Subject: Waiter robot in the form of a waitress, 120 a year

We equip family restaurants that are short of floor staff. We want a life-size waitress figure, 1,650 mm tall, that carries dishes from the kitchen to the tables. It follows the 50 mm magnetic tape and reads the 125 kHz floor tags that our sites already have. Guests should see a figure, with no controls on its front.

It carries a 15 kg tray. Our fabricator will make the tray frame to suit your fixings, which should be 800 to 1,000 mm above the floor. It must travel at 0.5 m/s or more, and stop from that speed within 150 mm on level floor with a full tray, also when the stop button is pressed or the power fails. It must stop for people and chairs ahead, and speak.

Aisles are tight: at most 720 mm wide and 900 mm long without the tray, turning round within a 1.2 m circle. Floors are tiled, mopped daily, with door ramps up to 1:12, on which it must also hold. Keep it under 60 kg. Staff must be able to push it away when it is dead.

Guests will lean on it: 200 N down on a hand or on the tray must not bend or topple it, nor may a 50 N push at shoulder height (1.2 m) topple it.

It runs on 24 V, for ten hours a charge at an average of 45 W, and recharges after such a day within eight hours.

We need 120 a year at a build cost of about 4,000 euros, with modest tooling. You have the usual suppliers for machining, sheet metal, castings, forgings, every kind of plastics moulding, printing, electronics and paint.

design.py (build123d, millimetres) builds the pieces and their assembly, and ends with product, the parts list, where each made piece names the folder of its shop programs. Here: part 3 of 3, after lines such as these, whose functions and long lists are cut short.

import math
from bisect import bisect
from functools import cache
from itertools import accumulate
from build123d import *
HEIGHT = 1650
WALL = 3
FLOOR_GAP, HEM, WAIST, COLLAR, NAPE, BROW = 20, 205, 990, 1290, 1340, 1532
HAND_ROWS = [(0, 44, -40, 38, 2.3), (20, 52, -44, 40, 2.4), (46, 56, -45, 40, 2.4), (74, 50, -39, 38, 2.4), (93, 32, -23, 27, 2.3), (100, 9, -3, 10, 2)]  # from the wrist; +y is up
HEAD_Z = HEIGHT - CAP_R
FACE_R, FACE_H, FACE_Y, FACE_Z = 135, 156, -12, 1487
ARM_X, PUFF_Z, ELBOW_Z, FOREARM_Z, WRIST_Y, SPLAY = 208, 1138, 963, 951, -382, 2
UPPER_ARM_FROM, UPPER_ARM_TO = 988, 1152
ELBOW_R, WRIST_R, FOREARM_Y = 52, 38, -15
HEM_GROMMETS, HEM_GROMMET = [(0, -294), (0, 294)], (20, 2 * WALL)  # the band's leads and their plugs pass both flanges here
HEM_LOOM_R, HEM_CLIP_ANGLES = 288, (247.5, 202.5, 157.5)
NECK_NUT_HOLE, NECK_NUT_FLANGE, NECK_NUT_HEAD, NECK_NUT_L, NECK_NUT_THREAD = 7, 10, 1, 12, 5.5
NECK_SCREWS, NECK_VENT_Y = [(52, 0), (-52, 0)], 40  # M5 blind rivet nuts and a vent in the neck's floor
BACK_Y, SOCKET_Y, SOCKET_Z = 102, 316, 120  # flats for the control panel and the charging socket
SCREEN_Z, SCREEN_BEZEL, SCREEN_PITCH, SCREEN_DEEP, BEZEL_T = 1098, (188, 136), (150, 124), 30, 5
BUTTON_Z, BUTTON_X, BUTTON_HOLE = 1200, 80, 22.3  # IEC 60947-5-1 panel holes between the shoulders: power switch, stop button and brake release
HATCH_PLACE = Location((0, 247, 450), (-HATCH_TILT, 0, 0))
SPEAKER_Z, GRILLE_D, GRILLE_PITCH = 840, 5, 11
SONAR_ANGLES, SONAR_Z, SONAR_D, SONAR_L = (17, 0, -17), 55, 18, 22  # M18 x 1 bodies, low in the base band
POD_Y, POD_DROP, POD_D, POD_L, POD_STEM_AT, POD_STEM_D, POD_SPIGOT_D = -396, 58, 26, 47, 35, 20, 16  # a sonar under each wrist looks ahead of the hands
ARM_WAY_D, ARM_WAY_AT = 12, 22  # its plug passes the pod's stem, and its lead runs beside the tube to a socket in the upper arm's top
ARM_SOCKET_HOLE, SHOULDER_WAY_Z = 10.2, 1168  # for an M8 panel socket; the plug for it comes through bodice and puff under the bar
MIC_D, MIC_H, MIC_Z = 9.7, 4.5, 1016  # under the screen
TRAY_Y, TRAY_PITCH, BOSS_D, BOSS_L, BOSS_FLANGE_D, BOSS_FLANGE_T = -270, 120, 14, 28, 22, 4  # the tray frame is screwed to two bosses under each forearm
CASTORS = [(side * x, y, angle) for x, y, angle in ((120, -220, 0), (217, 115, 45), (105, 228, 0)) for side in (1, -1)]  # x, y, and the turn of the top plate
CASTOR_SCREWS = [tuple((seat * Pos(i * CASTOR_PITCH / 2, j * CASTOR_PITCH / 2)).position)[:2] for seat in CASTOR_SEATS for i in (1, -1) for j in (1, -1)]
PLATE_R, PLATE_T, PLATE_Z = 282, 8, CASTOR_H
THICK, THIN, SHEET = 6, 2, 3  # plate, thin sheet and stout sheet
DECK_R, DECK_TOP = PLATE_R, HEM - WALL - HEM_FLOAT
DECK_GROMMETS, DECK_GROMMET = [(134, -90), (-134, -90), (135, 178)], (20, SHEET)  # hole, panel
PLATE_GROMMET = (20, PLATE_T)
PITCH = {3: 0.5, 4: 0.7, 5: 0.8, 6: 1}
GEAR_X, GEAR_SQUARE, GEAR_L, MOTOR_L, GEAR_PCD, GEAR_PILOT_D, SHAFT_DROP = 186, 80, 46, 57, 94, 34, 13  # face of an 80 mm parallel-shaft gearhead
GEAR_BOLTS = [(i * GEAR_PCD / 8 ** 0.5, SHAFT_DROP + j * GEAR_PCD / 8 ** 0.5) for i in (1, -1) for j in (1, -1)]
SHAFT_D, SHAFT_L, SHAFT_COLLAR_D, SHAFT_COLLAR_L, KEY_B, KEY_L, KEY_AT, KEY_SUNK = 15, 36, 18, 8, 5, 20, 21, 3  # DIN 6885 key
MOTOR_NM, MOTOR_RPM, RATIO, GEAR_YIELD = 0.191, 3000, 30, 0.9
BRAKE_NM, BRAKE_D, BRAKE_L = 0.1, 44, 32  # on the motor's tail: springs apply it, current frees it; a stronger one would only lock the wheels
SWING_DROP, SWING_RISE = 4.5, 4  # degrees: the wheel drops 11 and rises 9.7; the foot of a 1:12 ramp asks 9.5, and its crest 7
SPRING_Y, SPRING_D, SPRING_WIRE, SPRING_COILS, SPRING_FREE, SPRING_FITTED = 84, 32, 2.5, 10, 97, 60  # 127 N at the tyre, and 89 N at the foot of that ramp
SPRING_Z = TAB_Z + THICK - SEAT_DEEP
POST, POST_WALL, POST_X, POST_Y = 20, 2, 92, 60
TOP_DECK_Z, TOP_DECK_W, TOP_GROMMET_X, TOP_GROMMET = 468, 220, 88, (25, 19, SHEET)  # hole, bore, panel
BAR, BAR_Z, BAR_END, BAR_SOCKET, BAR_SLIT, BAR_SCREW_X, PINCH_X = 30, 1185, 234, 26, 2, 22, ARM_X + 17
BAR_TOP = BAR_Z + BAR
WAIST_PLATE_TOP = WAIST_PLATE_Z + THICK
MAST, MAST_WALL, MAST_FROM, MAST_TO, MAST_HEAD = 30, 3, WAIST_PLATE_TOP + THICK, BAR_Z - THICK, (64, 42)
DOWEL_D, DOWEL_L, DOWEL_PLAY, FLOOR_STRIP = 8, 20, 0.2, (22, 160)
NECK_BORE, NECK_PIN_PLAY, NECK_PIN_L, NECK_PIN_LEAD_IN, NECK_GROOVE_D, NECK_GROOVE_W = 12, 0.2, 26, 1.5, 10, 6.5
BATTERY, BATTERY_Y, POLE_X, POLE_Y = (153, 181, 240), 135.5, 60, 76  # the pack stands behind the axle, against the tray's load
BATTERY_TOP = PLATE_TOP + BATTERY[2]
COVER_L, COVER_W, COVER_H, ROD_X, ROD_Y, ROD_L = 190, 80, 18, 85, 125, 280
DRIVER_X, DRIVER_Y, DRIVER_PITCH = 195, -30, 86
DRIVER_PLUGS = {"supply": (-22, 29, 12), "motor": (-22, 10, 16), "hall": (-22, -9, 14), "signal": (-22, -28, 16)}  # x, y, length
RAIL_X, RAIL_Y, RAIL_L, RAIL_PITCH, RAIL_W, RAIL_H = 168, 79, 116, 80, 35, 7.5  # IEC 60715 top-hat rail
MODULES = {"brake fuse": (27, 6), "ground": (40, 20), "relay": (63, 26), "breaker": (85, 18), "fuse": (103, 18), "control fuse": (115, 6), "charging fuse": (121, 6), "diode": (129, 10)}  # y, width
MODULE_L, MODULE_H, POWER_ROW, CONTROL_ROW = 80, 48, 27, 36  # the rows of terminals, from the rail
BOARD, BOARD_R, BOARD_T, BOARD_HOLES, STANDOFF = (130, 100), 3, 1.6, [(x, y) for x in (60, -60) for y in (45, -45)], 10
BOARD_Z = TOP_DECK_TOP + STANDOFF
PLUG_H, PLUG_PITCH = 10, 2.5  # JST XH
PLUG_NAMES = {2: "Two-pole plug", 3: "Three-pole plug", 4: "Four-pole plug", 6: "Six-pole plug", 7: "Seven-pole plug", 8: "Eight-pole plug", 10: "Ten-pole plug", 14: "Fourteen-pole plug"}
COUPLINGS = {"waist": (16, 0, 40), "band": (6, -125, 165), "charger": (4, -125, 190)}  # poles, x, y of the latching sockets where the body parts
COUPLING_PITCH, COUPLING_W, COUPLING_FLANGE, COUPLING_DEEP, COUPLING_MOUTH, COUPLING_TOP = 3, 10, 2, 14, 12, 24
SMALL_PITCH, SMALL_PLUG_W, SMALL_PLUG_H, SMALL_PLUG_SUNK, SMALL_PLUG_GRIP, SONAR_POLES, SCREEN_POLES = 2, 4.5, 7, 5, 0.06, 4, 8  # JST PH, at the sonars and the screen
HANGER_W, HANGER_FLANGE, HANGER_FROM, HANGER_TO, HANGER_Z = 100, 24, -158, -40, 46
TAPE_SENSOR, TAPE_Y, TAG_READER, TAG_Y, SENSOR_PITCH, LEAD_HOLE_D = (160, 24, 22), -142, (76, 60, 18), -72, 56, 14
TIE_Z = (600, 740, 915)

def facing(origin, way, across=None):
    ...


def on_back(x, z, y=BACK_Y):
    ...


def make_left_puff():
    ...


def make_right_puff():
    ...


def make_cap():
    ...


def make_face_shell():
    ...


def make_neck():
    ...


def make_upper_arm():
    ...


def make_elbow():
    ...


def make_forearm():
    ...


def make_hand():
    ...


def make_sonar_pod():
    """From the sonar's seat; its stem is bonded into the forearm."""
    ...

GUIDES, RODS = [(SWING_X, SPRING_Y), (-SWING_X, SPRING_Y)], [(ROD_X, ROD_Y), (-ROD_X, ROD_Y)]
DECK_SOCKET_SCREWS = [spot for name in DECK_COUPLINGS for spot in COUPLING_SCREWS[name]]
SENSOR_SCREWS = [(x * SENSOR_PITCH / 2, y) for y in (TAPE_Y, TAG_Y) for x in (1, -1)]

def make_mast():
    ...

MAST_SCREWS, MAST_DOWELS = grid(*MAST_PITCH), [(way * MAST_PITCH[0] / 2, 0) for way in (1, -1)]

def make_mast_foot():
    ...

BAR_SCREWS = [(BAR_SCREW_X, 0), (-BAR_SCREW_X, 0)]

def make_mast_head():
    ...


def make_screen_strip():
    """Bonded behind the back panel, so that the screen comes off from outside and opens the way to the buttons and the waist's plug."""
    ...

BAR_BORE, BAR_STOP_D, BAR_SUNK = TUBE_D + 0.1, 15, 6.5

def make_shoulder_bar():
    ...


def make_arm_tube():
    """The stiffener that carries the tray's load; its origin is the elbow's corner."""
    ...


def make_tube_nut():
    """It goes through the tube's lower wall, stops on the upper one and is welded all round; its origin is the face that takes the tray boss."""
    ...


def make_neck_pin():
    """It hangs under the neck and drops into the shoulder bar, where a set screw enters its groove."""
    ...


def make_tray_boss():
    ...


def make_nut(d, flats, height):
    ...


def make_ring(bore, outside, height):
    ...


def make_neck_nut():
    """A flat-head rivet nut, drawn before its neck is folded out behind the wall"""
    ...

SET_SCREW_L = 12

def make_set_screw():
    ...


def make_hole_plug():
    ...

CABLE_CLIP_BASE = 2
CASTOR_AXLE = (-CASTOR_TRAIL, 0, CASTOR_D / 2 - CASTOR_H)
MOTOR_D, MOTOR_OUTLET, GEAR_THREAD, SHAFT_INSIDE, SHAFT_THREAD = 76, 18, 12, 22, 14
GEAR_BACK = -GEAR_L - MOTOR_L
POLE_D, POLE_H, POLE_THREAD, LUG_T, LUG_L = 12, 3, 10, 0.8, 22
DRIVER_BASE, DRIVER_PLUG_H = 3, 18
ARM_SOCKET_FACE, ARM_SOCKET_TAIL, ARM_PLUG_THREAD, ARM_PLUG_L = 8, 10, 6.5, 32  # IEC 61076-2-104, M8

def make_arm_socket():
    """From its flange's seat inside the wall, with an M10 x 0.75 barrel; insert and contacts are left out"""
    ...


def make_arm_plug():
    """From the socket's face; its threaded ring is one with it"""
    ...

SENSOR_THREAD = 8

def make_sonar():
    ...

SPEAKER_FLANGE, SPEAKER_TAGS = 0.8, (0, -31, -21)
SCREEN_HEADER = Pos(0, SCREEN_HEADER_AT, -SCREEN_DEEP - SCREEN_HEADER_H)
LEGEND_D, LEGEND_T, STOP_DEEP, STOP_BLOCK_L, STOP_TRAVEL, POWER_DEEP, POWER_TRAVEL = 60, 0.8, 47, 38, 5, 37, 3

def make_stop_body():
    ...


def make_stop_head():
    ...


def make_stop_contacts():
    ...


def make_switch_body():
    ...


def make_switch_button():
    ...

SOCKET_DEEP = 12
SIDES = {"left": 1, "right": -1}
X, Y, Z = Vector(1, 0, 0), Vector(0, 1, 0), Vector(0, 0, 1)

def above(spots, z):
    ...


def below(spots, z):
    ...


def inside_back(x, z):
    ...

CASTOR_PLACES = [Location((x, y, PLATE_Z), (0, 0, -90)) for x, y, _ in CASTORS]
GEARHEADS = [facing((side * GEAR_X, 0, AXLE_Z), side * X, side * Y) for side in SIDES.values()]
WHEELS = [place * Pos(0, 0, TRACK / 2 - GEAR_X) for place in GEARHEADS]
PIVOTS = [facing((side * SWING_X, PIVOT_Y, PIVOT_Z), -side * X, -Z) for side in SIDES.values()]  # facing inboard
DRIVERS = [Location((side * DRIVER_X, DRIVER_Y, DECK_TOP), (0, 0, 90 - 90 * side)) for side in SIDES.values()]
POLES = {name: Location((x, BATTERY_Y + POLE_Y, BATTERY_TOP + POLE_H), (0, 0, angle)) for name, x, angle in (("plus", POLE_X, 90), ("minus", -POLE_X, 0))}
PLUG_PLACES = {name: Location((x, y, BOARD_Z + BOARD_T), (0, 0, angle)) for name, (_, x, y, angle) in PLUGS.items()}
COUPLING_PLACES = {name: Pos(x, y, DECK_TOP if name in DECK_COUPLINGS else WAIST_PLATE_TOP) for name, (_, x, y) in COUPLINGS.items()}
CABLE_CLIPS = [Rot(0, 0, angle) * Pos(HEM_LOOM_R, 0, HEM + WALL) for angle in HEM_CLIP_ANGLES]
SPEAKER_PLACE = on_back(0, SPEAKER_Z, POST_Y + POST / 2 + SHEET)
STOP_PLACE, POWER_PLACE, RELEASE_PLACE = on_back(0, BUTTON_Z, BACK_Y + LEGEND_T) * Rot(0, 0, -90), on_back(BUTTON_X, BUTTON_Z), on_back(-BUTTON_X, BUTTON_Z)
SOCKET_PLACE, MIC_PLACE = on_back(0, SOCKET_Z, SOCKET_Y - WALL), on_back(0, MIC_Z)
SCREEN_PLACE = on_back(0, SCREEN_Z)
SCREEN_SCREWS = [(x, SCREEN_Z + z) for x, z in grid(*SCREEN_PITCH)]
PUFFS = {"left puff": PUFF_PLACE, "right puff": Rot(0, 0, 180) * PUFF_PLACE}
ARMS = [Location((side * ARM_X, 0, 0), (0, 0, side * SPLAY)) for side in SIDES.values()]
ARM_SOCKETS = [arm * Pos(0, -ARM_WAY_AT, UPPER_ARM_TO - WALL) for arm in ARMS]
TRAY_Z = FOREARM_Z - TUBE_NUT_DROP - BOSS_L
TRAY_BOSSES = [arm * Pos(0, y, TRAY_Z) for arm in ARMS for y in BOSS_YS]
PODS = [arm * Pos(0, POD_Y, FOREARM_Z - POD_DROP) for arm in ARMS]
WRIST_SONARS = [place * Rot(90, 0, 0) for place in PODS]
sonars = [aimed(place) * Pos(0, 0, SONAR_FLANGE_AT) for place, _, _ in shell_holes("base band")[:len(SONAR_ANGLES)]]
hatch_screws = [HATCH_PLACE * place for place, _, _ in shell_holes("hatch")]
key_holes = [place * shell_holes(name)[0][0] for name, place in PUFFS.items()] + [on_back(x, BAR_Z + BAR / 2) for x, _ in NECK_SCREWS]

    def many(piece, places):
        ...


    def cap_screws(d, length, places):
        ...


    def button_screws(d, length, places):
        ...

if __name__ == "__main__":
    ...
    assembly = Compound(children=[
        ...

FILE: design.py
        *button_screws(4, 14, [on_back(x, z, BACK_Y + BEZEL_T) for x, z in SCREEN_SCREWS]),  # Screen screw
        *many(make_screen_strip(), [inside_back(0, z) for x, z in SCREEN_SCREWS[:2]]),  # Screen strip
        on_back(0, BUTTON_Z) * make_ring(BUTTON_HOLE, LEGEND_D, LEGEND_T),  # Stop legend-1
        STOP_PLACE * make_stop_body(),  # Stop button body-1
        STOP_PLACE * make_stop_head(),  # Stop button head-1
        inside_back(0, BUTTON_Z) * make_ring(22, 29, 6),  # Stop button nut-1
        STOP_PLACE * make_stop_contacts(),  # Stop button contacts-1
        POWER_PLACE * make_switch_body(),  # Power switch body-1
        POWER_PLACE * make_switch_button(),  # Power switch button-1
        inside_back(BUTTON_X, BUTTON_Z) * make_nut(22, 25, 3),  # Power switch nut-1
        RELEASE_PLACE * make_switch_body(),  # Release switch body-1
        RELEASE_PLACE * make_switch_button(),  # Release switch button-1
        inside_back(-BUTTON_X, BUTTON_Z) * make_nut(22, 25, 3),  # Release switch nut-1

        Pos(0, 0, WAIST_PLATE_TOP) * make_mast_foot(),  # Mast foot-1
        Pos(0, 0, MAST_FROM) * make_mast(),  # Mast-1
        Pos(0, 0, MAST_TO) * make_mast_head(),  # Mast head-1
        *cap_screws(6, 16, above(MAST_SCREWS, MAST_FROM + SHEET)),  # Mast screw
        Pos(0, 0, BAR_Z) * make_shoulder_bar(),  # Shoulder bar-1
        *cap_screws(6, 30, above(BAR_SCREWS, BAR_TOP - BAR_SUNK)),  # Bar screw
        PUFFS["left puff"] * make_left_puff(),  # Left puff-1
        PUFFS["right puff"] * make_right_puff(),  # Right puff-1
        *many(make_arm_tube(), [arm * Pos(0, 0, FOREARM_Z) for arm in ARMS]),  # Arm tube
        *many(make_tube_nut(), [place * Pos(0, 0, BOSS_L) for place in TRAY_BOSSES]),  # Tube nut
        *many(make_upper_arm(), [arm * Pos(0, 0, UPPER_ARM_FROM) for arm in ARMS]),  # Upper arm
        *many(make_arm_socket(), ARM_SOCKETS),  # Arm socket
        *many(make_nut(10, 12, 2.5), [place * Pos(0, 0, WALL) for place in ARM_SOCKETS]),  # Arm socket nut
        *many(make_arm_plug(), [place * Pos(0, 0, ARM_SOCKET_FACE) for place in ARM_SOCKETS]),  # Arm plug
        *many(make_elbow(), [arm * Pos(0, 0, ELBOW_Z) for arm in ARMS]),  # Elbow
        *many(make_forearm(), [arm * Location((0, FOREARM_Y, FOREARM_Z), (90, 0, 0)) for arm in ARMS]),  # Forearm
        *many(make_hand(), [arm * Location((0, WRIST_Y, FOREARM_Z), (90, 0, 0)) for arm in ARMS]),  # Hand
        *many(make_sonar_pod(), PODS),  # Sonar pod
        *many(make_sonar(), WRIST_SONARS),  # Wrist sonar
        *many(make_tray_boss(), TRAY_BOSSES),  # Tray boss
        *button_screws(6, 45, [place * facing((0, 0, -BOSS_FLANGE_T), -Z) for place in TRAY_BOSSES]),  # Tray screw
        *cap_screws(6, 30, [facing((side * PINCH_X, BAR / 2, BAR_Z + BAR / 2), Y) for side in SIDES.values()]),  # Pinch screw
        *many(make_hole_plug(), key_holes),  # Hole plug

        Pos(0, 0, BAR_TOP) * make_neck(),  # Neck-1
        *many(make_neck_nut(), below(NECK_SCREWS, BAR_TOP)),  # Neck nut
        *many(make_neck_pin(), above(NECK_SCREWS, BAR_TOP - NECK_NUT_HEAD)),  # Neck pin
        *cap_screws(5, 40, below(NECK_SCREWS, BAR_TOP - NECK_NUT_HEAD - NECK_PIN_L)),  # Neck screw
        *many(make_set_screw(), [on_back(x, BAR_Z + BAR / 2, NECK_GROOVE_D / 2 + SET_SCREW_L) for x, _ in NECK_SCREWS]),  # Head screw
        Pos(0, 0, HEAD_Z) * make_cap(),  # Cap-1
        Pos(0, FACE_Y, FACE_Z) * make_face_shell(),  # Face-1
    ])

    # ---- Harness

    def lead(d, colour, *corners, start="chassis"):
        """A cable along these corners, each rounded to 3.3 diameters; as far as its first bend it moves with the body that it starts on."""
        points = [Vector(corner) for corner in corners]
        ways = [(b - a).normalized() for a, b in zip(points, points[1:])]
        through = [[start, points[0], ways[0]]]
        for corner, before, after in zip(points[1:], ways, ways[1:]):
            reach = 3.3 * d * math.tan(math.radians(before.get_angle(after)) / 2)
            body = start if len(through) == 1 else "chassis"
            through += [[body, corner - before * reach, before], [body, corner + after * reach, after]]
        return {"d": d, "finish": f"{colour} plastic", "through": [*through, ["chassis", points[-1], ways[-1]]]}

    def rise(spot, z):
        """From a terminal straight up to z."""
        return spot, Vector(spot.X, spot.Y, z)

    def drop(spot, z):
        return rise(spot, z)[::-1]

    def plumb(x, y, *heights):
        return [(x, y, z) for z in heights]

    def terminal(module, row, shift=0):
        return Vector(RAIL_X + row, MODULES[module][0] + shift, DECK_TOP + MODULE_H)

    def driver(k, plug, shift=0):
        return (DRIVERS[k] * Pos(DRIVER_PLUGS[plug][0], DRIVER_PLUGS[plug][1] + shift, DRIVER_PLUG_H)).position

    def lug(pole, *lengths):
        return [(POLES[pole] * Pos(0, -LUG_L - length, 2)).position for length in lengths]

    def board(plug, shift=0):
        return (PLUG_PLACES[plug] * Pos(shift, 0, PLUG_H)).position

    def down_from_board(plug, x, y, arch, z, shift=0):
        """Over the board's edge and through the grommet beside it, at x, y from its middle, down to z."""
        start = board(plug, shift)
        return *rise(start, start.Z + arch), *plumb(math.copysign(TOP_GROMMET_X, start.X) + x, y, start.Z + arch, z)

    def up_the_post(plug, x, y, z):
        """Through the cable ties, at x, y from the post's inner face, up to z."""
        return *rise(board(plug), BOARD_Z + 30), *plumb(POST_X - POST / 2 + x, POST_Y + y, TIE_Z[0] - 20, z)

    def plug_top(name, x, y):
        return (COUPLING_PLACES[name] * Pos(x, y, COUPLING_TOP)).position

    def socket_tail(name, x=0):
        return (COUPLING_PLACES[name] * Pos(x, 0, -COUPLING_DEEP)).position

    def behind(place, *depths, y=0):
        return [(place * Pos(0, y, -depth)).position for depth in depths]

    def motor_lead(k, d, plug, shift):
        """It lies level toward the swing arm's pivot, so that it only bends as the wheel rises and drops."""
        side, (x, y) = (1, -1)[k], DECK_GROMMETS[k]
        outlet = (GEARHEADS[k] * Pos(side * shift, SHAFT_DROP + MOTOR_D / 2 + 5, GEAR_BACK + MOTOR_OUTLET)).position
        level, arch = outlet.Z + 26 + shift, DECK_TOP + 47 + shift
        return lead(d, "black", *rise(outlet, level), *plumb(x + side * shift * 0.8, y, level, arch), *drop(driver(k, plug), arch), start=f"{list(SIDES)[k]} swing")

    def brake_lead(k, colour, shift, end, z):
        outlet = (GEARHEADS[k] * Pos(0, SHAFT_DROP + BRAKE_D / 2, GEAR_BACK - BRAKE_L / 2 + shift)).position
        return lead(2, colour, *rise(outlet, 125), *plumb(outlet.X, -60, 135, z), *drop(end, z), start=f"{list(SIDES)[k]} swing")

    def inlet_lead(colour, shift):
        """From the charging socket up through the hem to the charger plug."""
        pin, y, level = Vector(shift, SOCKET_Y - WALL - SOCKET_DEEP, SOCKET_Z), HEM_GROMMETS[1][1] - 3, HEM + 28 + shift
        return lead(3, colour, pin, *plumb(shift, y, pin.Z, level), (-100, 255, level), *drop(plug_top("charger", 0, -shift), level))

    def charging_lead(colour, shift, end, z):
        """From the charger socket, under the deck and behind the battery, to the rail."""
        x, y = DECK_GROMMETS[2]
        return lead(3, colour, *rise(socket_tail("charger", 1 - shift), 160), (-95 - shift, 250 + shift, 160), (100 + shift, 250 + shift, 160), *plumb(x + shift, y, 160, z), *drop(end, z))

    def low_sonar_lead(k, shift):
        """Up inside the band, through the hem, and round its flange to the band plug."""
        back, corner = behind(sonars[k], SONAR_L + plug_proud, SONAR_L + plug_proud + 13)
        angles = (HEM_CLIP_ANGLES[0] + 8, *(angle - step for angle in HEM_CLIP_ANGLES[:-1] for step in (0, 22.5)), HEM_CLIP_ANGLES[-1], HEM_CLIP_ANGLES[-1] - 8)
        flange = [Vector(HEM_LOOM_R + shift, 0, HEM + WALL + CABLE_CLIP_BASE + 2).rotate(Axis.Z, angle) for angle in angles]
        return lead(3, "black", back, *rise(corner, 90), *plumb(0, HEM_GROMMETS[0][1] - shift, 165, HEM + 14), *flange, *drop(plug_top("band", 0, shift), HEM + 25))

    def wrist_sonar_lead(k):
        """Beside the tube to the arm's socket. A fold in the forearm lets the sonar be drawn 100 out of its pod and unplugged."""
        stem, beside = POD_Y + POD_STEM_AT, (-1, 1)[k] * (ARM_WAY_AT - 2)
        fold = [(beside, stem + along, FOREARM_Z + 21 * level) for along, level in ((25, -1), (110, -1), (110, 0), (50, 0), (50, 1), (130, 1), (200, 0))]
        in_arm = [*plumb(0, stem, FOREARM_Z - POD_DROP, FOREARM_Z - ARM_WAY_AT), *fold, *plumb(beside, 0, FOREARM_Z, UPPER_ARM_FROM + 30)]
        return lead(3, "black", *behind(WRIST_SONARS[k], SONAR_L + plug_proud), *[(ARMS[k] * Pos(spot)).position for spot in in_arm],
                    *behind(ARM_SOCKETS[k], ARM_SOCKET_TAIL + 30, ARM_SOCKET_TAIL))

    def shoulder_lead(k):
        """From the arm's plug to the waist plug. Its loop in the bodice lets the arm be lowered 200, and unplugged under the puff."""
        side, top = (1, -1)[k], (ARM_SOCKETS[k] * Pos(0, 0, ARM_SOCKET_FACE + ARM_PLUG_L - ARM_PLUG_THREAD)).position
        loop = [(side * x, -ARM_WAY_AT, z) for x, z in ((ARM_X - 22, top.Z + 12), (ARM_X - 22, SHOULDER_WAY_Z), (128, SHOULDER_WAY_Z), (128, WAIST + 40), (100, WAIST + 40), (100, WAIST + 120))]
        return lead(3, "black", *rise(top, top.Z + 12), *loop, *drop(plug_top("waist", side * 12, -3), WAIST + 120))

    def switch_lead(colour, side, place):
        ahead, tabs = behind(place, POWER_DEEP + 15, POWER_DEEP)
        return lead(3, colour, *rise(plug_top("waist", side * 12, 3), WAIST + 75), *drop(ahead, WAIST + 100), tabs)

    def screen_lead():
        """Its loop lets the screen be lifted 150 out of the back, and unplugged."""
        ahead, plug = behind(SCREEN_PLACE * SCREEN_HEADER, plug_proud + 19, plug_proud)
        loop = [(x, ahead.Y, z) for x, z in ((-70, WAIST + 45), (-70, BAR_Z - 35), (-35, BAR_Z - 35), (-35, ahead.Z))]
        return lead(5, "grey", *rise(plug_top("waist", -5, -2), WAIST + 45), *loop, ahead, plug)

    def release_lead(shift, end, z):
        """From the waist socket down the post, past the board, to the rail."""
        x = POST_X - POST / 2 - 2
        return lead(2, "red", *rise(socket_tail("waist", 9 + shift), loom_top + 20), *plumb(x, POST_Y + 5 + shift, loom_top, TIE_Z[0] - 20), (x, POST_Y - POST, TIE_Z[0] - 35 - shift),
                    *plumb(TOP_GROMMET_X, shift, BOARD_Z + 60, 350), *drop(end, z))

    power, loom_top, plug_proud = 3.6, TIE_Z[-1] + 15, SMALL_PLUG_H - SMALL_PLUG_SUNK  # the power leads are 2.5 mm2
    harness = [
        lead(power, "red", *lug("plus", 0, 34), *drop(terminal("fuse", -POWER_ROW), 285)),
        lead(power, "red", *rise(terminal("fuse", POWER_ROW, 3), 256), *drop(terminal("breaker", POWER_ROW, -3), 256)),
        lead(power, "red", *rise(terminal("breaker", -POWER_ROW), 256), *drop(terminal("relay", -POWER_ROW, -4), 256)),
        lead(power, "black", *lug("minus", 0, 13), (-POLE_X, ROD_Y + 35, BATTERY_TOP + 37), *plumb(-POLE_X, 30, BATTERY_TOP + 37, 282), (100, 30, 282), *drop(terminal("ground", -POWER_ROW, -5), 282)),
        lead(power, "red", *rise(terminal("relay", POWER_ROW, -6), 268), *drop(driver(0, "supply", -3), 268)),
        lead(power, "black", *rise(terminal("ground", POWER_ROW, -5), 256), *drop(driver(0, "supply", 3), 256)),
        lead(power, "red", *rise(terminal("relay", POWER_ROW, 6), 300), (DRIVER_X, -105, 300), (-140, -105, 300), *drop(driver(1, "supply", 3), 300)),
        lead(power, "black", *rise(terminal("ground", CONTROL_ROW, -5), 290), (DRIVER_X, -100, 290), (-140, -100, 290), *drop(driver(1, "supply", -3), 290)),
        lead(power, "red", *rise(terminal("breaker", -CONTROL_ROW), 254), *drop(terminal("control fuse", -CONTROL_ROW), 254)),
        lead(power, "red", *rise(terminal("fuse", CONTROL_ROW, -6), 254), *drop(terminal("charging fuse", CONTROL_ROW), 254)),
        lead(3, "red", *rise(terminal("charging fuse", -POWER_ROW), 256), *drop(terminal("diode", POWER_ROW), 256)),
        charging_lead("red", 2, terminal("diode", -POWER_ROW), 252),
        charging_lead("black", -2, terminal("ground", CONTROL_ROW, 5), 310),
        inlet_lead("red", 3.2), inlet_lead("black", 0), inlet_lead("grey", -3.2),
        *[motor_lead(k, *cable) for k in (0, 1) for cable in ((6, "motor", 4), (4, "hall", -5))],
        lead(2, "red", *rise(terminal("control fuse", POWER_ROW, -1.2), 268), *drop(terminal("relay", CONTROL_ROW, 6), 268)),
        brake_lead(0, "red", 1.5, terminal("relay", -CONTROL_ROW, -8), 250), brake_lead(0, "black", -1.5, terminal("ground", -CONTROL_ROW, -5), 246),
        brake_lead(1, "red", 1.5, terminal("relay", -CONTROL_ROW, -2), 258), brake_lead(1, "black", -1.5, terminal("ground", -POWER_ROW, 5), 254),
        lead(power, "red", *rise(terminal("fuse", CONTROL_ROW, 5), 280), *drop(terminal("brake fuse", CONTROL_ROW), 280)),
        release_lead(0, terminal("brake fuse", -CONTROL_ROW), 305), release_lead(2.5, terminal("relay", -CONTROL_ROW, 3), 310),
        lead(2, "red", *down_from_board("supply", 3, 7, 12, 360, -1.5 * PLUG_PITCH), *drop(terminal("control fuse", POWER_ROW, 1.2), 325)),
        lead(2, "black", *down_from_board("supply", -1, 7, 16, 350, -0.5 * PLUG_PITCH), *drop(terminal("ground", -CONTROL_ROW, 5), 300)),
        lead(3, "grey", *down_from_board("supply", -5, 3.5, 22, 335, PLUG_PITCH), *drop(terminal("relay", -CONTROL_ROW, 8), 295)),
        lead(4, "grey", *down_from_board("left driver", 5, 0.5, 30, 370), *drop(driver(0, "signal"), 280)),
        lead(4, "grey", *down_from_board("right driver", -5, 3, 30, 370), *drop(driver(1, "signal"), 280)),
        lead(4, "black", *down_from_board("tag reader", -4.5, -2.5, 20, 330), *drop(Vector(0, TAG_Y, HANGER_Z), 280)),
        lead(5, "black", *down_from_board("tape sensor", 1, -5.5, 38, 380), *drop(Vector(0, TAPE_Y, HANGER_Z), 320)),
        lead(5, "black", *down_from_board("band", -3, -3, 24, 300), *plumb(-106, 25, 230, 155), *drop(socket_tail("band"), 155)),
        lead(2, "grey", *down_from_board("band", 3, -3, 16, 300, 2 * PLUG_PITCH), *plumb(-106, 18, 230, 148), *drop(socket_tail("charger", -4), 148)),
        low_sonar_lead(0, 3.2), low_sonar_lead(1, 0), low_sonar_lead(2, -3.2),
        lead(3, "black", *up_the_post("speaker", -8.5, 6, TIE_Z[1] + 15), *drop((SPEAKER_PLACE * Pos(SPEAKER_TAGS)).position, SPEAKER_Z - 55)),
        lead(7, "grey", *up_the_post("waist", -4, -2, loom_top), *drop(socket_tail("waist"), loom_top + 10)),
        switch_lead("grey", 1, POWER_PLACE), switch_lead("red", -1, RELEASE_PLACE),
        lead(2.5, "black", *rise(plug_top("waist", 0, 3), MIC_Z + 20), *drop(behind(MIC_PLACE, MIC_H + 32)[0], MIC_Z + 20), *behind(MIC_PLACE, MIC_H + 4)),
        lead(4, "yellow", *rise(plug_top("waist", 5, -2), BAR_Z - 45), *behind(STOP_PLACE, STOP_DEEP + 18, STOP_DEEP, y=-12)),
        screen_lead(), wrist_sonar_lead(0), wrist_sonar_lead(1), shoulder_lead(0), shoulder_lead(1),
    ]

    # ---- Pieces, joins and order

    BLUE, WHITE, BLACK_STEEL = "#0f5aa5 paint", "white paint", "dark grey paint"
    STEEL, BRIGHT, ALUMINIUM, ALUMINIUM_SHEET = "mild steel S235", "free-cutting steel 11SMnPb30", "aluminium 6061-T6", "aluminium 5052-H32"
    STRONG_STEEL = "structural steel S355"
    CASTOR = "swivel castor, top plate 60 x 60, 50 x 20 rubber, 40 kg"
    GEARMOTOR = f"brushless gear motor 24 V 60 W 3.8 A, 80 mm square, 30:1, with Hall sensors and a power-off brake of {BRAKE_NM} N m"
    WHEEL = "drive wheel 127 x 36, rubber tyre on an aluminium rim, 4 holes on 46, 80 kg"
    STOP = "emergency stop button 22 mm, 40 mm head, twist release, 1 NC"
    POWER = "panel push button 22 mm, latching, flush, 5 A, lit 24 V"
    RELEASE = "panel push button 22 mm, momentary, flush, 5 A"
    SOCKET = "GX aviation connector, 16 mm panel socket, 3 pins, 125 V, 7 A"
    # Every screw goes in with medium threadlocker, but for those of the battery poles, the board, the hatch, the screen and the tray.
    SCREWS = {"ISO7380 M3x4": ["Speaker"], "ISO7380 M3x6": ["Board"], "ISO7380 M3x8": ["Socket"], "ISO7380 M4x6": ["Rail"], "ISO7380 M4x8": ["Sensor", "Driver", "Hatch"],
              "ISO7380 M4x14": ["Screen"], "ISO7380 M5x10": ["Hanger", "Clip", "Fork"], "ISO7380 M6x10": ["Castor"], "ISO7380 M6x16": ["Gearhead", "Deck"],
              "ISO7380 M6x20": ["Pillar", "Guide", "Ballast"], "ISO7380 M6x45": ["Tray"], "ISO4762 M5x8": ["Pole"], "ISO4762 M5x16": ["End", "Wheel"], "ISO4762 M5x40": ["Neck"],
              "ISO4762 M6x12": ["Waist"], "ISO4762 M6x14": ["Foot"], "ISO4762 M6x16": ["Mast"], "ISO4762 M6x30": ["Bar", "Pinch"], "ISO4762 M6x45": ["Hem"],
              f"ISO4026 M6x{SET_SCREW_L}": ["Head"]}

    def made(material, finish, *names):
        return {name: {"folder": name.lower().replace(" ", "_"), "material": material, "finish": finish} for name in names}

    def unit(name, material, finish, grams, *threads, **more):
        return {"bought": name, "material": material, "finish": finish, "grams": grams, **({"threads": list(threads)} if threads else {}), **more}

    def thread(d, z0, z1, at=(0, 0), male=False, pitch=None):
        return {"male": male, "d": d, "pitch": pitch or PITCH[d], "from": [*at, z0], "to": [*at, z1]}

    def snap_grommet(hole, panel):
        return unit(f"nylon snap-in grommet for a {hole} mm hole in a {panel} mm panel", "pa66", "black plastic", 1, flexible=True)

    def switch(piece, name):
        return {f"{piece} body": unit(name, "stainless steel 304", "stainless steel", 28.8, thread(22, 0, -16, male=True, pitch=1)),
                f"{piece} button": unit(name, "stainless steel 304", "stainless steel", 4.8),
                f"{piece} nut": unit("thin hexagon nut M22 x 1, 25 x 3", "nickel brass", "nickel", 5, thread(22, 0, 3, pitch=1))}

    def some(name, count, group=0):
        """The names of count copies; group picks the next so many."""
        return [f"{name}-{group * count + k + 1}" for k in range(count)]

    def put(copies, way, travel):
        return {"put": [copies] if isinstance(copies, str) else copies, "from": way, "travel": travel}

    def lead_in(copies, *path):
        return {"put": [copies] if isinstance(copies, str) else copies, "path": list(path)}

    def way_out(place):
        return Plane(place).z_dir

    def drive_steps(k, name, side):
        n, out = k + 1, side * X
        return [
            {"group": f"{name} drive", "steps": [
                {"put": [f"Swing arm-{n}"]}, put(f"Pivot sleeve-{n}", out, 60), put(f"Spring tab-{n}", Y, 40),
                put(f"Pivot bush-{2 * n - 1}", -out, 30), put(f"Pivot bush-{2 * n}", out, 30),
                put([f"Gearmotor case-{n}", f"Gearmotor shaft-{n}"], -out, 80), put(some("Gearhead screw", 4, k), out, 60),
                put(f"Key-{n}", side * Y, 120), put(f"Wheel hub-{n}", out, 50), put(f"End cap-{n}", out, 30), put(f"End screw-{n}", out, 40),
                put([f"Wheel rim-{n}", f"Tyre-{n}"], out, 60), put(some("Wheel screw", 4, k), out, 50),
                put(f"Pivot fork-{n}", Z, 120), put(f"Pivot pin-{n}", out, 140), put(f"Pin clip-{n}", Z, 120)]},
            put(f"@{name} drive", out, 280), put(some("Fork screw", 4, k), -Z, 100)]

    def arm_groups(k, name):
        """The socket comes with its lead and the sonar's plug. That plug is passed through elbow, forearm and pod as each is slid on, before any is bonded."""
        n, ahead = k + 1, Plane(ARMS[k]).y_dir * -1
        return [
            {"group": f"{name} tube", "steps": [{"put": [f"Arm tube-{n}"]}, put(some("Tube nut", 2, k), -Z, 40)]},
            {"group": f"{name} upper arm", "steps": [
                {"put": [f"Upper arm-{n}"]}, lead_in(f"Arm socket-{n}", -Z * 30, ahead * -ARM_WAY_AT, -Z * 160), put(f"Arm socket nut-{n}", Z, 30)]},
            {"group": f"{name} wrist sonar", "steps": [{"put": [f"Wrist sonar-{n}"]}, put(f"Sonar plug-{len(sonars) + n}", -ahead, 20)]},
            {"group": f"{name} arm", "steps": [
                {"put": [f"@{name} tube"]}, {"put": [f"Elbow-{n}"], "along": f"Arm tube-{n}"}, put(f"@{name} upper arm", Z, 260), put(f"Forearm-{n}", ahead, 480),
                put(some("Tray boss", 2, k), -Z, 60), put(some("Tray screw", 2, k), -Z, 80),
                put(f"Sonar pod-{n}", -Z, 30), put(f"@{name} wrist sonar", ahead, 40), put(f"Hand-{n}", ahead, 120), put(f"Arm plug-{n}", Z, 80)]}]

    def sonar_steps(k):
        n, out = k + 1, way_out(sonars[k])
        inside = (f"Sonar wedge-{len(sonars) + n}", f"Sonar nut-{n}", f"Sonar plug-{n}")
        return [put(f"Sonar wedge-{n}", out, 30), put(f"Sonar-{n}", out, 60), *[lead_in(copy, out * -50, -Z * 100) for copy in inside]]

    def onto_hem(copy, spot):
        """Up from the skirt's flange, and out by its open hem."""
        return lead_in(copy, Z * 20, Vector(spot[0], spot[1]) * -0.3, -Z * 260)

    def arm_steps(k, name, side):
        """The arm is plugged in under the puff, and raised while the puff's glue is open. Behind the hole plug, one screw frees it or turns it to the tray frame's holes."""
        return [put(f"{name.title()} puff-1", side * X, 200), lead_in(f"@{name} arm", -Z * 80, side * X * 250),
                put(f"Pinch screw-{k + 1}", Y, 350), put(f"Hole plug-{k + 1}", way_out(key_holes[k]), 350)]

    def by_screen_opening(copy, x, z):
        """From its place behind the back panel to the screen's middle, and out there."""
        return lead_in(copy, -Y * 48, Vector(-x, 0, SCREEN_Z - z), Y * 150)

    hatch_out = way_out(HATCH_PLACE)
    board_plugs = [f"{name}-1" for name in PLUG_NAMES.values()]
    rail_devices = ["Brake fuse-1", "Return terminal block-1", "Motor relay-1", "Circuit breaker-1", "Fuse holder-1", "Control fuse-1", "Charging fuse-1", "Charging diode-1"]
    deck_nuts = some("Hem nut", 4) + some("Deck nut", 6) + some("Band socket nut", len(DECK_SOCKET_SCREWS))
    castors = range(1, len(CASTORS) + 1)
    wheel_nm = MOTOR_NM * RATIO * GEAR_YIELD

    product = {
        "name": "Restaurant waitress robot",
        "yearly": 120,
        "pieces": {
            **made("PA6", BLUE, "Base band", "Bodice", "Left puff", "Right puff", "Elbow", "Hand", "Cap"),
            **made("PA6", WHITE, "Skirt", "Upper arm", "Forearm", "Neck", "Face"),
            **made("ABS", WHITE, "Hatch"),
            **made("ABS", "white plastic", "Hatch lip"),
            **made("PA12", BLUE, "Sonar pod", "Sonar wedge"),
            **made(ALUMINIUM, "aluminium", "Pillar", "Wheel hub", "Shoulder bar", "Tray boss", "Hem dowel", "Neck pin"),
            "Chassis plate": {"folder": "chassis_plate", "material": ALUMINIUM, "finish": "aluminium", "threads": [thread(6, PLATE_T, 0, rod) for rod in RODS]},
            **made(ALUMINIUM_SHEET, "aluminium", "Deck", "Sensor hanger"),
            **made(STEEL, BLACK_STEEL, "Post", "Post foot", "Top deck", "Speaker plate", "Waist plate", "Swing arm", "Pivot sleeve", "Spring tab"),
            **made(STEEL, "zinc steel", "Ballast", "Pivot fork", "Battery clip", "Battery cover", "Floor strip", "Screen strip", "End cap", "Tube nut"),
            **made(STRONG_STEEL, BLACK_STEEL, "Mast foot", "Mast", "Mast head"),
            **made(STRONG_STEEL, "zinc steel", "Arm tube"),
            **made(BRIGHT, "zinc steel", "Spring guide"),
            **made("stainless steel 303", "stainless steel", "Pivot pin"),
            **made("spring steel", "zinc steel", "Suspension spring"),
            **made("FR4", "green plastic", "Main board"),
            **{f"{name} screw": {"bought": size} for size, names in SCREWS.items() for name in names},
            "Pin clip": {"bought": "DIN6799 6"}, "Hem nut": {"bought": "CLINCH M6"}, "Deck nut": {"bought": "CLINCH M4"}, "Lip insert": {"bought": "INSERT M4x4"},
            "Tie rod": {"bought": f"ROD M6x{ROD_L}"}, "Rod nut": {"bought": "ISO4032 M6"}, "Wing nut": {"bought": "DIN315 M6"},
            "Band socket nut": {"bought": "CLINCH M3"}, "Waist dowel": {"bought": f"ISO2338 {DOWEL_D}x{DOWEL_L}"},
            "Waist washer": unit("large or penny washer ISO7093 M6, 18 x 1.6, zinc steel", "zinc steel", "zinc steel", 2.8),
            "Neck nut": unit("blind rivet nut M5, flat head, sheet 0.5-3, steel", "zinc steel", "zinc steel", 2, thread(5, NECK_NUT_THREAD - NECK_NUT_L, -NECK_NUT_L)),
            "Castor plate": unit(CASTOR, "zinc steel", "zinc steel", 86),
            "Castor fork": unit(CASTOR, "zinc steel", "zinc steel", 93),
            "Castor wheel": unit(CASTOR, "rubber", "grey", 33),
            "Pivot bush": unit("flanged sintered bush 8 x 12 x 12, flange 16 x 2", "sintered bronze SINT-A50, oil-soaked", "bronze", 6.1),
            "Gearmotor case": unit(GEARMOTOR, "aluminium", "black paint", 2450, *[thread(6, 0, -GEAR_THREAD, bolt) for bolt in GEAR_BOLTS]),
            "Gearmotor shaft": unit(GEARMOTOR, "steel C45", "steel", 95, thread(5, SHAFT_L, SHAFT_L - SHAFT_THREAD)),
            "Key": unit("parallel key DIN6885 A 5 x 5 x 20, steel C45", "steel C45", "steel", 3.7),
            "Wheel rim": unit(WHEEL, "aluminium", "aluminium", 210),
            "Tyre": unit(WHEEL, "rubber", "black rubber", 170),
            "Battery": unit("LiFePO4 battery pack 25.6 V 40 Ah, 181 x 153 x 240, with 30 A BMS protection and thermistor, steel case, insulating lid, M5 poles", "steel", "black paint", 12000,
                            *[thread(5, BATTERY[2] + POLE_H, BATTERY[2] + POLE_H - POLE_THREAD, (x, POLE_Y)) for x in (POLE_X, -POLE_X)]),
            "Ring terminal": unit("insulated crimp ring terminal M5 for 2.5 mm2, 22 long", "tinned copper", "blue plastic", 1),
            "Pole boot": unit("push-on insulating boot for a 12 mm battery pole", "rubber", "black rubber", 1.5),
            "DIN rail": unit(f"top-hat rail TS 35 x 7.5, cut to {RAIL_L}", "zinc steel", "zinc steel", 37),
            "Return terminal block": unit("distribution terminal block, 8 ways, 41 A, with DIN rail clip", "pa66", "blue plastic", 45),
            "Motor relay": unit("power relay, coil 24 V 2 W, two make contacts of 25 A at 28 V DC, with varistors and DIN rail clip", "pa66", "grey plastic", 110),
            "Circuit breaker": unit("miniature circuit breaker, 1 pole, 16 A, 60 V DC, with DIN rail clip", "pa66", "white plastic", 115),
            "Fuse holder": unit("fuse holder with a 10 x 38 fuse, 20 A, with DIN rail clip", "pa66", "white plastic", 60),
            **{name: unit(f"fuse terminal with a 5 x 20 fuse, {amps} A, with DIN rail clip", "pa66", "black plastic", 14) for name, amps in (("Control fuse", 2), ("Brake fuse", 1), ("Charging fuse", 5))},
            "Charging diode": unit("diode terminal 60 V 6 A, with DIN rail clip", "pa66", "grey plastic", 20),
            "Motor driver": unit("brushless motor driver 24 V, 5 A rated, 10 A peak, Hall input, electric braking, current monitor output", "aluminium", "black paint", 200),
            "Tape sensor": unit("magnetic guide sensor 24 V 1 W, 8 points", "aluminium", "black paint", 130, *[thread(4, 0, -SENSOR_THREAD, (x, 0)) for x, _ in SENSOR_SCREWS[:2]]),
            "Tag reader": unit("RFID floor tag reader 24 V 1 W, 125 kHz, serial", "ABS", "black plastic", 90, *[thread(4, 0, -SENSOR_THREAD, (x, 0)) for x, _ in SENSOR_SCREWS[:2]]),
            "Sonar": unit("ultrasonic range sensor 5 V 0.1 W, M18 x 1 body, 0.2 to 3 m, with a 4-pole header", "ABS", "black plastic", 12, thread(SONAR_D, 0, 1 - SONAR_L, male=True, pitch=1)),
            "Wrist sonar": unit("ultrasonic range sensor 5 V 0.1 W, plain body 18 x 22, 0.07 to 1 m, with a 4-pole header", "ABS", "black plastic", 12),
            **{name: unit(f"JST PH keyed cable plug, {poles} poles, 2 A", "pa66", "white plastic", 0.1 * poles) for name, poles in (("Sonar plug", SONAR_POLES), ("Screen plug", SCREEN_POLES))},
            "Arm socket": unit("circular connector M8 A, 4 pins, panel, rear mount, 30 V, 3 A", "brass, nickel plated", "nickel", 5.8,
                               thread(10, 0, ARM_SOCKET_FACE, male=True, pitch=0.75), thread(8, 1, ARM_SOCKET_FACE, pitch=1)),
            "Arm socket nut": unit("thin hexagon nut M10 x 0.75, 12 x 2.5", "brass, nickel plated", "nickel", 1, thread(10, 0, 2.5, pitch=0.75)),

            "Arm plug": unit("circular cable plug M8 A, 4 pins, straight, moulded, 30 V, 3 A", "pa66", "black plastic", 5, thread(8, -ARM_PLUG_THREAD, 0, male=True, pitch=1)),
            "Sonar nut": unit("thin hexagon nut M18 x 1, 24 x 4", "pa66", "black plastic", 1.2, thread(SONAR_D, 0, 4, pitch=1)),
            "Microphone": unit("electret microphone 9.7 x 4.5 with two pins", "aluminium", "white plastic", 0.8),
            "Speaker": unit("loudspeaker 3 inch, square frame, 8 ohm, 10 W", "steel", "black paint", 178),
            "Touch screen": unit("7 inch serial touch screen 800 x 480 in a panel case, 24 V 4 W", "ABS", "black plastic", 450),
            "Stop legend": unit("yellow legend disc 60 for a 22 mm stop button", "PVC", "yellow plastic", 3),
            "Stop button body": unit(STOP, "pa6", "black plastic", 14, thread(22, -13, -0.5, male=True, pitch=1.5)),
            "Stop button head": unit(STOP, "pa6", "red plastic", 14),
            "Stop button nut": unit("fixing ring M22 x 1.5, 29 x 6", "pa6", "grey plastic", 4, thread(22, 0, 6, pitch=1.5)),
            "Stop button contacts": unit(STOP, "pa6", "grey plastic", 17),
            **switch("Power switch", POWER), **switch("Release switch", RELEASE),
            "Charging socket": unit(SOCKET, "zinc alloy, nickel plated", "nickel", 12, thread(16, 0, 11.5, male=True, pitch=1)),
            "Socket nut": unit("thin hexagon nut M16 x 1, 18 x 2", "brass, nickel plated", "nickel", 1.4, thread(16, 0, 2, pitch=1)),
            "Socket cap": unit("push-on dust cap for a GX16 socket", "rubber", "black rubber", 1.7),
            **{f"{name.title()} socket": unit(f"keyed panel socket with a flange, {poles} poles, 3 mm pitch, 5 A", "pa66", "black plastic", 0.6 * poles) for name, (poles, *_) in COUPLINGS.items()},
            **{f"{name.title()} plug": unit(f"keyed cable plug with a latch, {poles} poles, 3 mm pitch, 5 A", "pa66", "black plastic", 0.4 * poles) for name, (poles, *_) in COUPLINGS.items()},
            "Standoff": unit("male-female hexagon standoff M3 x 10 + 6, 5.5 across flats, brass", "brass", "brass", 2.2, thread(3, 0, -6, male=True), thread(3, STANDOFF, STANDOFF - 6)),
            **{name: unit(f"JST XH header with its keyed plug, {poles} poles, 3 A", "pa66", "white plastic", 0.3 * poles) for poles, name in PLUG_NAMES.items()},
            "Plate grommet": snap_grommet(*PLATE_GROMMET), "Deck grommet": snap_grommet(*DECK_GROMMET), "Hem grommet": snap_grommet(*HEM_GROMMET),
            "Top grommet": unit("rubber grommet for a 25 mm hole, 25 x 19, 3 mm panel", "rubber", "black rubber", 2.5, flexible=True),
            "Cable tie": unit("releasable cable tie 3.6 x 200, nylon", "pa66", "black plastic", 0.9, flexible=True),
            "Cable clip": unit("self-adhesive cable clip 20 x 20, nylon", "pa66", "black plastic", 1.2),
            "Hole plug": unit("hole plug 12 mm, domed head 15.5, panel 0.8 to 3.2", "pa66", BLUE, 0.6, flexible=True),
        },
        "bodies": {
            "chassis": [],
            **{f"{name} swing": [*[f"{piece}-{k + 1}" for piece in ("Swing arm", "Pivot sleeve", "Spring tab", "Gearmotor case")], *some("Pivot bush", 2, k), *some("Gearhead screw", 4, k)]
               for k, name in enumerate(SIDES)},
            **{f"{name} wheel": [*[f"{piece}-{k + 1}" for piece in ("Gearmotor shaft", "Key", "Wheel hub", "End cap", "End screw", "Wheel rim", "Tyre")], *some("Wheel screw", 4, k)]
               for k, name in enumerate(SIDES)},
            **{f"castor {part} {n}": [f"Castor {part}-{n}"] for n in castors for part in ("fork", "wheel")},
            "stop head": ["Stop button head-1"],
            "power button": ["Power switch button-1"],
            "release button": ["Release switch button-1"],
        },
        "joins": [
            # The welds are MIG fillets, made in jigs before coating.
            *[[f"Post-{n}", other, "weld"] for n in (1, 2, 3, 4) for other in (f"Post foot-{n}", "Top deck-1", "Waist plate-1")],
            *[[post, "Speaker plate-1", "weld"] for post in some("Post", 2)],
            ["Mast-1", "Mast foot-1", "weld"], ["Mast-1", "Mast head-1", "weld"],
            *[[f"Swing arm-{n}", f"{piece}-{n}", "weld"] for n in (1, 2) for piece in ("Pivot sleeve", "Spring tab")],
            *[[nut, f"Arm tube-{k + 1}", "weld"] for k in (0, 1) for nut in some("Tube nut", 2, k)],
            *[[bush, f"Pivot sleeve-{k + 1}", "press"] for k in (0, 1) for bush in some("Pivot bush", 2, k)],  # r7 in H7, drawn at the nominal size
            *[[nut, "Deck-1", "press"] for nut in deck_nuts],
            *[[dowel, "Waist plate-1", "press"] for dowel in some("Waist dowel", 2)],  # m6 in H7
            *[[f"{name} plug-1", f"{name} socket-1", "snap"] for name in ("Waist", "Band", "Charger")],
            *[[plug, sonar, "press"] for plug, sonar in zip(some("Sonar plug", len(sonars) + 2), some("Sonar", len(sonars)) + some("Wrist sonar", 2))],
            ["Screen plug-1", "Touch screen-1", "press"],
            *[[device, "DIN rail-1", "clamp"] for device in rail_devices],
            *[[ring, f"{panel}-1", "snap"] for name, count, panel in (("Plate", 2, "Chassis plate"), ("Deck", 3, "Deck"), ("Top", 2, "Top deck"), ("Hem", 2, "Base band"))
              for ring in some(f"{name} grommet", count)],
            *[[boot, "Battery-1", "press"] for boot in some("Pole boot", len(POLES))],
            *[[plug, "Main board-1", "solder"] for plug in board_plugs],
            *[[tie, "Post-1", "tie"] for tie in some("Cable tie", len(TIE_Z))],
            *[[insert, "Hatch lip-1", "press"] for insert in some("Lip insert", len(hatch_screws))],  # knurled and melted in
            *[[nut, "Neck-1", "crimp"] for nut in some("Neck nut", 2)],  # set with a riveting tool
            ["Socket cap-1", "Charging socket-1", "press"],
            *[[plug, "Bodice-1", "snap"] for plug in some("Hole plug", 2, 1)],
            # The glue is a two-part methacrylate, on faces that are masked from the paint, sanded and primed. It fills gaps to 3, so jigs can set hands, cap and the hatch's lip by the outer skins.
            ["Hatch lip-1", "Skirt-1", "glue"], ["Base band-1", "Skirt-1", "glue"],
            *[[clip, "Skirt-1", "glue"] for clip in some("Cable clip", len(CABLE_CLIPS))],
            *[[strip, "Bodice-1", "glue"] for strip in some("Floor strip", 2) + some("Screen strip", 2)],
            *[[strip, "Mast foot-1", "glue"] for strip in some("Floor strip", 2)],
            *[[f"{a}-{n}", f"{b}-{n}", "glue"] for n in (1, 2)
              for a, b in (("Upper arm", "Elbow"), ("Upper arm", "Arm tube"), ("Forearm", "Elbow"), ("Forearm", "Arm tube"), ("Hand", "Forearm"), ("Sonar pod", "Forearm"))],
            *[[boss, f"Forearm-{k + 1}", "glue"] for k in (0, 1) for boss in some("Tray boss", 2, k)],
            *[[f"Wrist sonar-{n}", f"Sonar pod-{n}", "glue"] for n in (1, 2)],  # with silicone, so that it can be changed
            *[join for n, puff in ((1, "Left puff-1"), (2, "Right puff-1"))
              for join in ([puff, "Bodice-1", "glue"], [f"Arm tube-{n}", "Shoulder bar-1", "clamp"], [f"Hole plug-{n}", puff, "snap"])],
            ["Cap-1", "Neck-1", "glue"], ["Face-1", "Cap-1", "glue"], ["Microphone-1", "Bodice-1", "glue"],
        ],
        "joints": [
            *[{"name": f"{name} swing", "type": "hinge", "on": "chassis", "moves": f"{name} swing", "at": PIVOTS[k].position, "axis": X, "range": [-SWING_DROP, SWING_RISE]}
              for k, name in enumerate(SIDES)],
            *[{"name": f"{name} wheel", "type": "hinge", "on": f"{name} swing", "moves": f"{name} wheel", "at": WHEELS[k].position, "axis": X} for k, name in enumerate(SIDES)],
            *[{"name": f"castor swivel {k + 1}", "type": "hinge", "on": "chassis", "moves": f"castor fork {k + 1}", "at": place.position, "axis": Z} for k, place in enumerate(CASTOR_PLACES)],
            *[{"name": f"castor wheel {k + 1}", "type": "hinge", "on": f"castor fork {k + 1}", "moves": f"castor wheel {k + 1}", "at": (place * Pos(CASTOR_AXLE)).position, "axis": X}
              for k, place in enumerate(CASTOR_PLACES)],
            {"name": "stop button", "type": "slide", "on": "chassis", "moves": "stop head", "at": STOP_PLACE.position, "axis": -Y, "range": [0, STOP_TRAVEL]},
            *[{"name": name, "type": "slide", "on": "chassis", "moves": name, "at": place.position, "axis": -Y, "range": [0, POWER_TRAVEL]}
              for name, place in (("power button", POWER_PLACE), ("release button", RELEASE_PLACE))],
        ],
        "stops": [{"joint": f"{name} swing", "at": angle, "between": [f"Spring tab-{k + 1}", other]}
                  for k, name in enumerate(SIDES) for angle, other in ((-SWING_DROP, "Chassis plate-1"), (SWING_RISE, f"Spring guide-{k + 1}"))],
        "springs": [{"copy": f"Suspension spring-{k + 1}", "from": [f"{name} swing", [*GUIDES[k], SPRING_Z]], "to": ["chassis", [*GUIDES[k], SPRING_Z + SPRING_FITTED]]}
                    for k, name in enumerate(SIDES)],
        # 0.66 m/s at the motors' rated speed, but the board holds it to 0.5. With a full tray the drivers stop it within 100 mm from 0.5 m/s; on a mopped floor (friction 0.3) it takes 130.
        # Without current the brakes give 3.3 N m at each wheel, 52 N, which a tyre passes from a friction of 0.46: they stop it in 90 mm.
        # A 1:12 ramp pulls with 60 N; facing down it, the tyres hold 105 N on dry tile, 71 on a mopped floor and 60 at a friction of 0.25.
        "drives": [{"joint": f"{name} wheel", "by": [f"Gearmotor case-{k + 1}", f"Gearmotor shaft-{k + 1}"], "rated": wheel_nm, "peak": 2 * wheel_nm, "speed": 6 * MOTOR_RPM / RATIO,
                    "brake": True} for k, name in enumerate(SIDES)],
        "rolls": {"along": -Y, "wheels": [*[[f"{name} wheel", f"Tyre-{k + 1}"] for k, name in enumerate(SIDES)], *[[f"castor wheel {n}", f"Castor wheel-{n}"] for n in castors]]},
        # A tray frame goes under the four tray screws at fitting out; the tray ends 460 ahead of the axle. With 15 kg on it the rear castors stay down to 2.0 m/s2; the drivers brake at 1.25, or 0.8 on the tagged ramps, the brakes at 1.43.
        # Empty, and even without the ballast, the front castors stay down to 2.1 m/s2 in a start and 1.6 in a stop from reverse, and a side's castors to 39 N at the shoulder; 90 N there overturns it.
        "tools": [{"on": f"Tray boss-{2 * k + 1}", "at": (arm * Pos(0, TRAY_Y, TRAY_Z)).position, "payload_kg": 7.5} for k, arm in enumerate(ARMS)],
        "carries": [{"on": some("Tray boss", len(TRAY_BOSSES)), "newtons": 150}],
        # 24 V supply: the pack of 25.6 V, 40 Ah, with its own protection > 20 A fuse > 16 A breaker, on 2.5 mm2 wire; all returns meet at the terminal block.
        # Charging, 29 V, 3 A, from a LiFePO4 charger: socket > charger plug > diode > 5 A fuse > the 20 A fuse's output. The diode keeps the socket's pins dead.
        # The plug of the charger's cable bridges the socket's third pin to minus, which holds the relay off: plugged in, the robot can't drive.
        # Drive rail, 24 V, 15.2 A peak: breaker > relay's first contact > both drivers > motors (3.8 A rated, limited to 7.6 A each), by a phase cable and a Hall cable each.
        # Brakes, 24 V, 0.4 A: 2 A fuse > relay's second contact > both brakes, by a red and a black lead each.
        # Release: 20 A fuse > 1 A brake fuse > waist plug > release button > both brakes. While it is held the robot can be pushed, be the stop button pressed,
        # the power switch or the breaker off, the 2 A fuse blown or the battery below the cut-off. The relay stays open, so the drivers stay dead.
        # Control rail, 24 V, 1 A: breaker > 2 A fuse > main board's resetting fuse > power switch > cut-off > screen, tape sensor, tag reader and the relay's coil.
        # The cut-off drops the whole rail below 22.5 V, so that a robot left on can't drain its battery.
        # The stop button's closed contact is in series with that coil: it cuts both drivers, applies both brakes and leaves the logic alive.
        # The board drops the relay too while the robot waits, and when it touches something: each driver reports its current, 21 N to the ampere, and the board trips
        # at 25 N more in all than rolling, starting and the tagged ramps ask. The tyres would spin at 70 N on a mopped floor, and a push of the hands rears it at 60.
        # 5 V, 1.5 A: the board's step-down converter > controller, five sonars, voice module with the microphone, amplifier with the speaker, remote receiver.
        # The upper body's leads meet in the waist plug, the low sonars' in the band plug and the socket's in the charger plug. Sonars, arms and screen have plugs of their own.
        # Each driver takes speed, direction and brake from the board and gives Hall pulses and its current back, by its grey signal cable.
        # A cable of several cores is drawn as one, and ends on the middle of its plug or terminals
        "cables": harness,
        "order": [
            {"put": ["Chassis plate-1"]},
            *[put([f"Castor {part}-{n}" for part in ("plate", "fork", "wheel")], -Z, 100) for n in castors],
            put(some("Castor screw", len(CASTOR_SCREWS)), -Z, 100),
            {"group": "floor sensors", "steps": [{"put": ["Sensor hanger-1"]}, put(["Tape sensor-1", "Tag reader-1"], -Z, 40), put(some("Sensor screw", 4), Z, 50)]},
            put("@floor sensors", -Z, 100), put(some("Hanger screw", 4), -Z, 100),
            put(some("Plate grommet", 2), Z, 30), put(some("Pillar", 4), Z, 30), put(some("Pillar screw", 4), -Z, 110),
            *[step for k, (name, side) in enumerate(SIDES.items()) for step in drive_steps(k, name, side)],
            put(some("Suspension spring", 2), Z, 140), put(some("Spring guide", 2), Z, 140), put(some("Guide screw", 2), -Z, 110),
            put("Ballast-1", Z, 140), put(some("Ballast screw", 4), -Z, 110),
            put(some("Battery clip", 4), Z, 140), put(some("Clip screw", 4), Z, 150), put(some("Tie rod", 2), Z, 150), put(some("Rod nut", 2), Z, 210),
            {"group": "frame", "steps": [
                {"put": ["Waist plate-1"]}, put(some("Post", 4), -Z, 30), put("Top deck-1", -Z, 420), put(some("Post foot", 4), -Z, 30), put("Speaker plate-1", Y, 60),
                put(some("Waist dowel", 2), Z, 30), put("Waist socket-1", Z, 30), put(some("Socket screw", 2), Z, 30), put(some("Top grommet", 2), Z, 60),
                put("Speaker-1", Y, 90), put(some("Speaker screw", 4), Y, 60)]},
            put("@frame", Z, 250), put(some("Foot screw", 8), Z, 100),
            {"group": "deck", "steps": [
                {"put": ["Deck-1"]}, put(deck_nuts, -Z, 20), put(some("Deck grommet", 3), Z, 20),
                put(["Band socket-1", "Charger socket-1"], Z, 30), put(some("Socket screw", 2, 1) + some("Socket screw", 2, 2), Z, 30),
                put(some("Motor driver", 2), Z, 20), put(some("Driver screw", 4), Z, 50), put("DIN rail-1", Z, 50), put(some("Rail screw", 2), Z, 50),
                *[lead_in(device, Y * 120, Z * 100) for device in rail_devices], put(some("Hem dowel", 4), Z, 100), put(some("Hem screw", 4), Z, 100)]},
            put("@deck", Z, 1050), put(some("Deck screw", 4), Z, 100),
            put(some("Standoff", 4), Z, 60),
            {"group": "controller", "steps": [{"put": ["Main board-1"]}, put(board_plugs, Z, 20)]},
            lead_in("@controller", Z * 20, Y * 400), put(some("Board screw", 4), Z, 60),
            *[{"put": [tie], "in_place": "tied"} for tie in some("Cable tie", len(TIE_Z))],
            {"group": "band", "steps": [
                {"put": ["Base band-1"]}, *[step for k in range(len(sonars)) for step in sonar_steps(k)],
                lead_in("Charging socket-1", -Y * 150, -Z * 150), put("Socket nut-1", Y, 30), put("Socket cap-1", Y, 30)]},
            {"group": "lip", "steps": [{"put": ["Hatch lip-1"]}, *[put(f"Lip insert-{k + 1}", way_out(place), 60) for k, place in enumerate(hatch_screws)]]},
            {"group": "skirt", "steps": [
                {"put": ["Skirt-1"]}, lead_in("@lip", hatch_out * -150, -Z * 480), put("@band", -Z, 30),
                *[onto_hem(f"Hem grommet-{k + 1}", spot) for k, spot in enumerate(HEM_GROMMETS)],
                *[onto_hem(f"Cable clip-{k + 1}", tuple(place.position)) for k, place in enumerate(CABLE_CLIPS)]]},
            put("@skirt", Z, 1200), put(some("Waist washer", 4), Z, 30), put(some("Waist screw", 4), Z, 30), lead_in(["Band plug-1", "Charger plug-1"], Z * 150, X * 70, Y * 250),
            {"group": "bodice", "steps": [
                {"put": ["Bodice-1"]}, *[by_screen_opening(f"Screen strip-{k + 1}", 0, z) for k, (_, z) in enumerate(SCREEN_SCREWS[:2])], by_screen_opening("Microphone-1", 0, MIC_Z)]},
            {"group": "mast", "steps": [{"put": ["Mast foot-1"]}, put("Mast-1", Z, 30), put("Mast head-1", Z, 30)]},
            *[group for k, name in enumerate(SIDES) for group in arm_groups(k, name)],
            {"group": "upper body", "steps": [
                {"put": ["@bodice"]}, put("Shoulder bar-1", X, 600), put("@mast", -Z, 220), put(some("Bar screw", 2), Z, 140), lead_in(some("Floor strip", 2), Z * 100, Y * 220),
                *[step for k, (name, side) in enumerate(SIDES.items()) for step in arm_steps(k, name, side)],
                put("Stop legend-1", Y, 30), put(["Stop button body-1", "Stop button head-1"], Y, 40),
                by_screen_opening("Stop button nut-1", 0, BUTTON_Z), lead_in("Stop button contacts-1", -Y * 12, Z * (SCREEN_Z - BUTTON_Z), Y * 150),
                put(["Power switch body-1", "Power switch button-1"], Y, 90), by_screen_opening("Power switch nut-1", BUTTON_X, BUTTON_Z),
                put(["Release switch body-1", "Release switch button-1"], Y, 90), by_screen_opening("Release switch nut-1", -BUTTON_X, BUTTON_Z)]},
            # The upper body drops over two dowels. Its four screws are driven straight down through the collar, and its plug is reached by the screen's opening.
            put("@upper body", Z, 120), put(some("Mast screw", 4), Z, 330), lead_in("Waist plug-1", Z * 90, Y * 150),
            {"group": "screen", "steps": [{"put": ["Touch screen-1"]}, put("Screen plug-1", -Y, 20)]},
            put("@screen", Y, 80), put(some("Screen screw", 4), Y, 40),
            {"group": "head", "steps": [
                {"put": ["Neck-1"]}, put(some("Neck nut", 2), -Z, 30), put(some("Neck pin", 2), -Z, 30), put(some("Neck screw", 2), -Z, 60), put("Cap-1", Z, 40), put("Face-1", -Y, 150)]},
            put("@head", Z, 140), put(some("Head screw", 2), Y, 130), put(some("Hole plug", 2, 1), Y, 30),
            # The battery goes in and out by the hatch: up over the hem's flange, back from under the top deck, and over the sill.
            lead_in("Battery-1", Z * 138, Y * 30, Z * 77, Y * 370), lead_in("Battery cover-1", Z * 120, Y * 40, Z * 30, Y * 300),
            *[lead_in(f"Wing nut-{k + 1}", Z * 150, -X * x / 2, Y * 300) for k, (x, _) in enumerate(RODS)],
            *[lead_in(some(part, len(POLES)), Z * 120, Y * 250) for part in ("Ring terminal", "Pole screw", "Pole boot")],
            put("Hatch-1", hatch_out, 200), *[put(f"Hatch screw-{k + 1}", way_out(place), 250) for k, place in enumerate(hatch_screws)],
        ],
        "show": [
            {"move": {"power button": POWER_TRAVEL}, "seconds": 0.4},
            {"move": {"roll": 700}, "seconds": 2.2},
            {"light": True, "seconds": 0.8},
            {"move": {f"castor swivel {n}": 180 for n in castors}, "seconds": 0.6},
            {"move": {"roll": 0}, "seconds": 2.2},
        ],
        "spec": {"size": [None, None, HEIGHT], "grams": 58000, "volts": 24, "watts": 45, "run_hours": 10,
                 "loads": [{"on": "Hand-1", "newtons": 200, "way": -Z, "at": (ARMS[0] * Pos(0, WRIST_Y - HAND_ROWS[2][0], FOREARM_Z + HAND_ROWS[2][3])).position},  # a guest leans on a hand,
                           {"on": "Tray boss-1", "newtons": 200, "way": -Z, "at": TRAY_BOSSES[0].position}]},  # or on the tray
    }
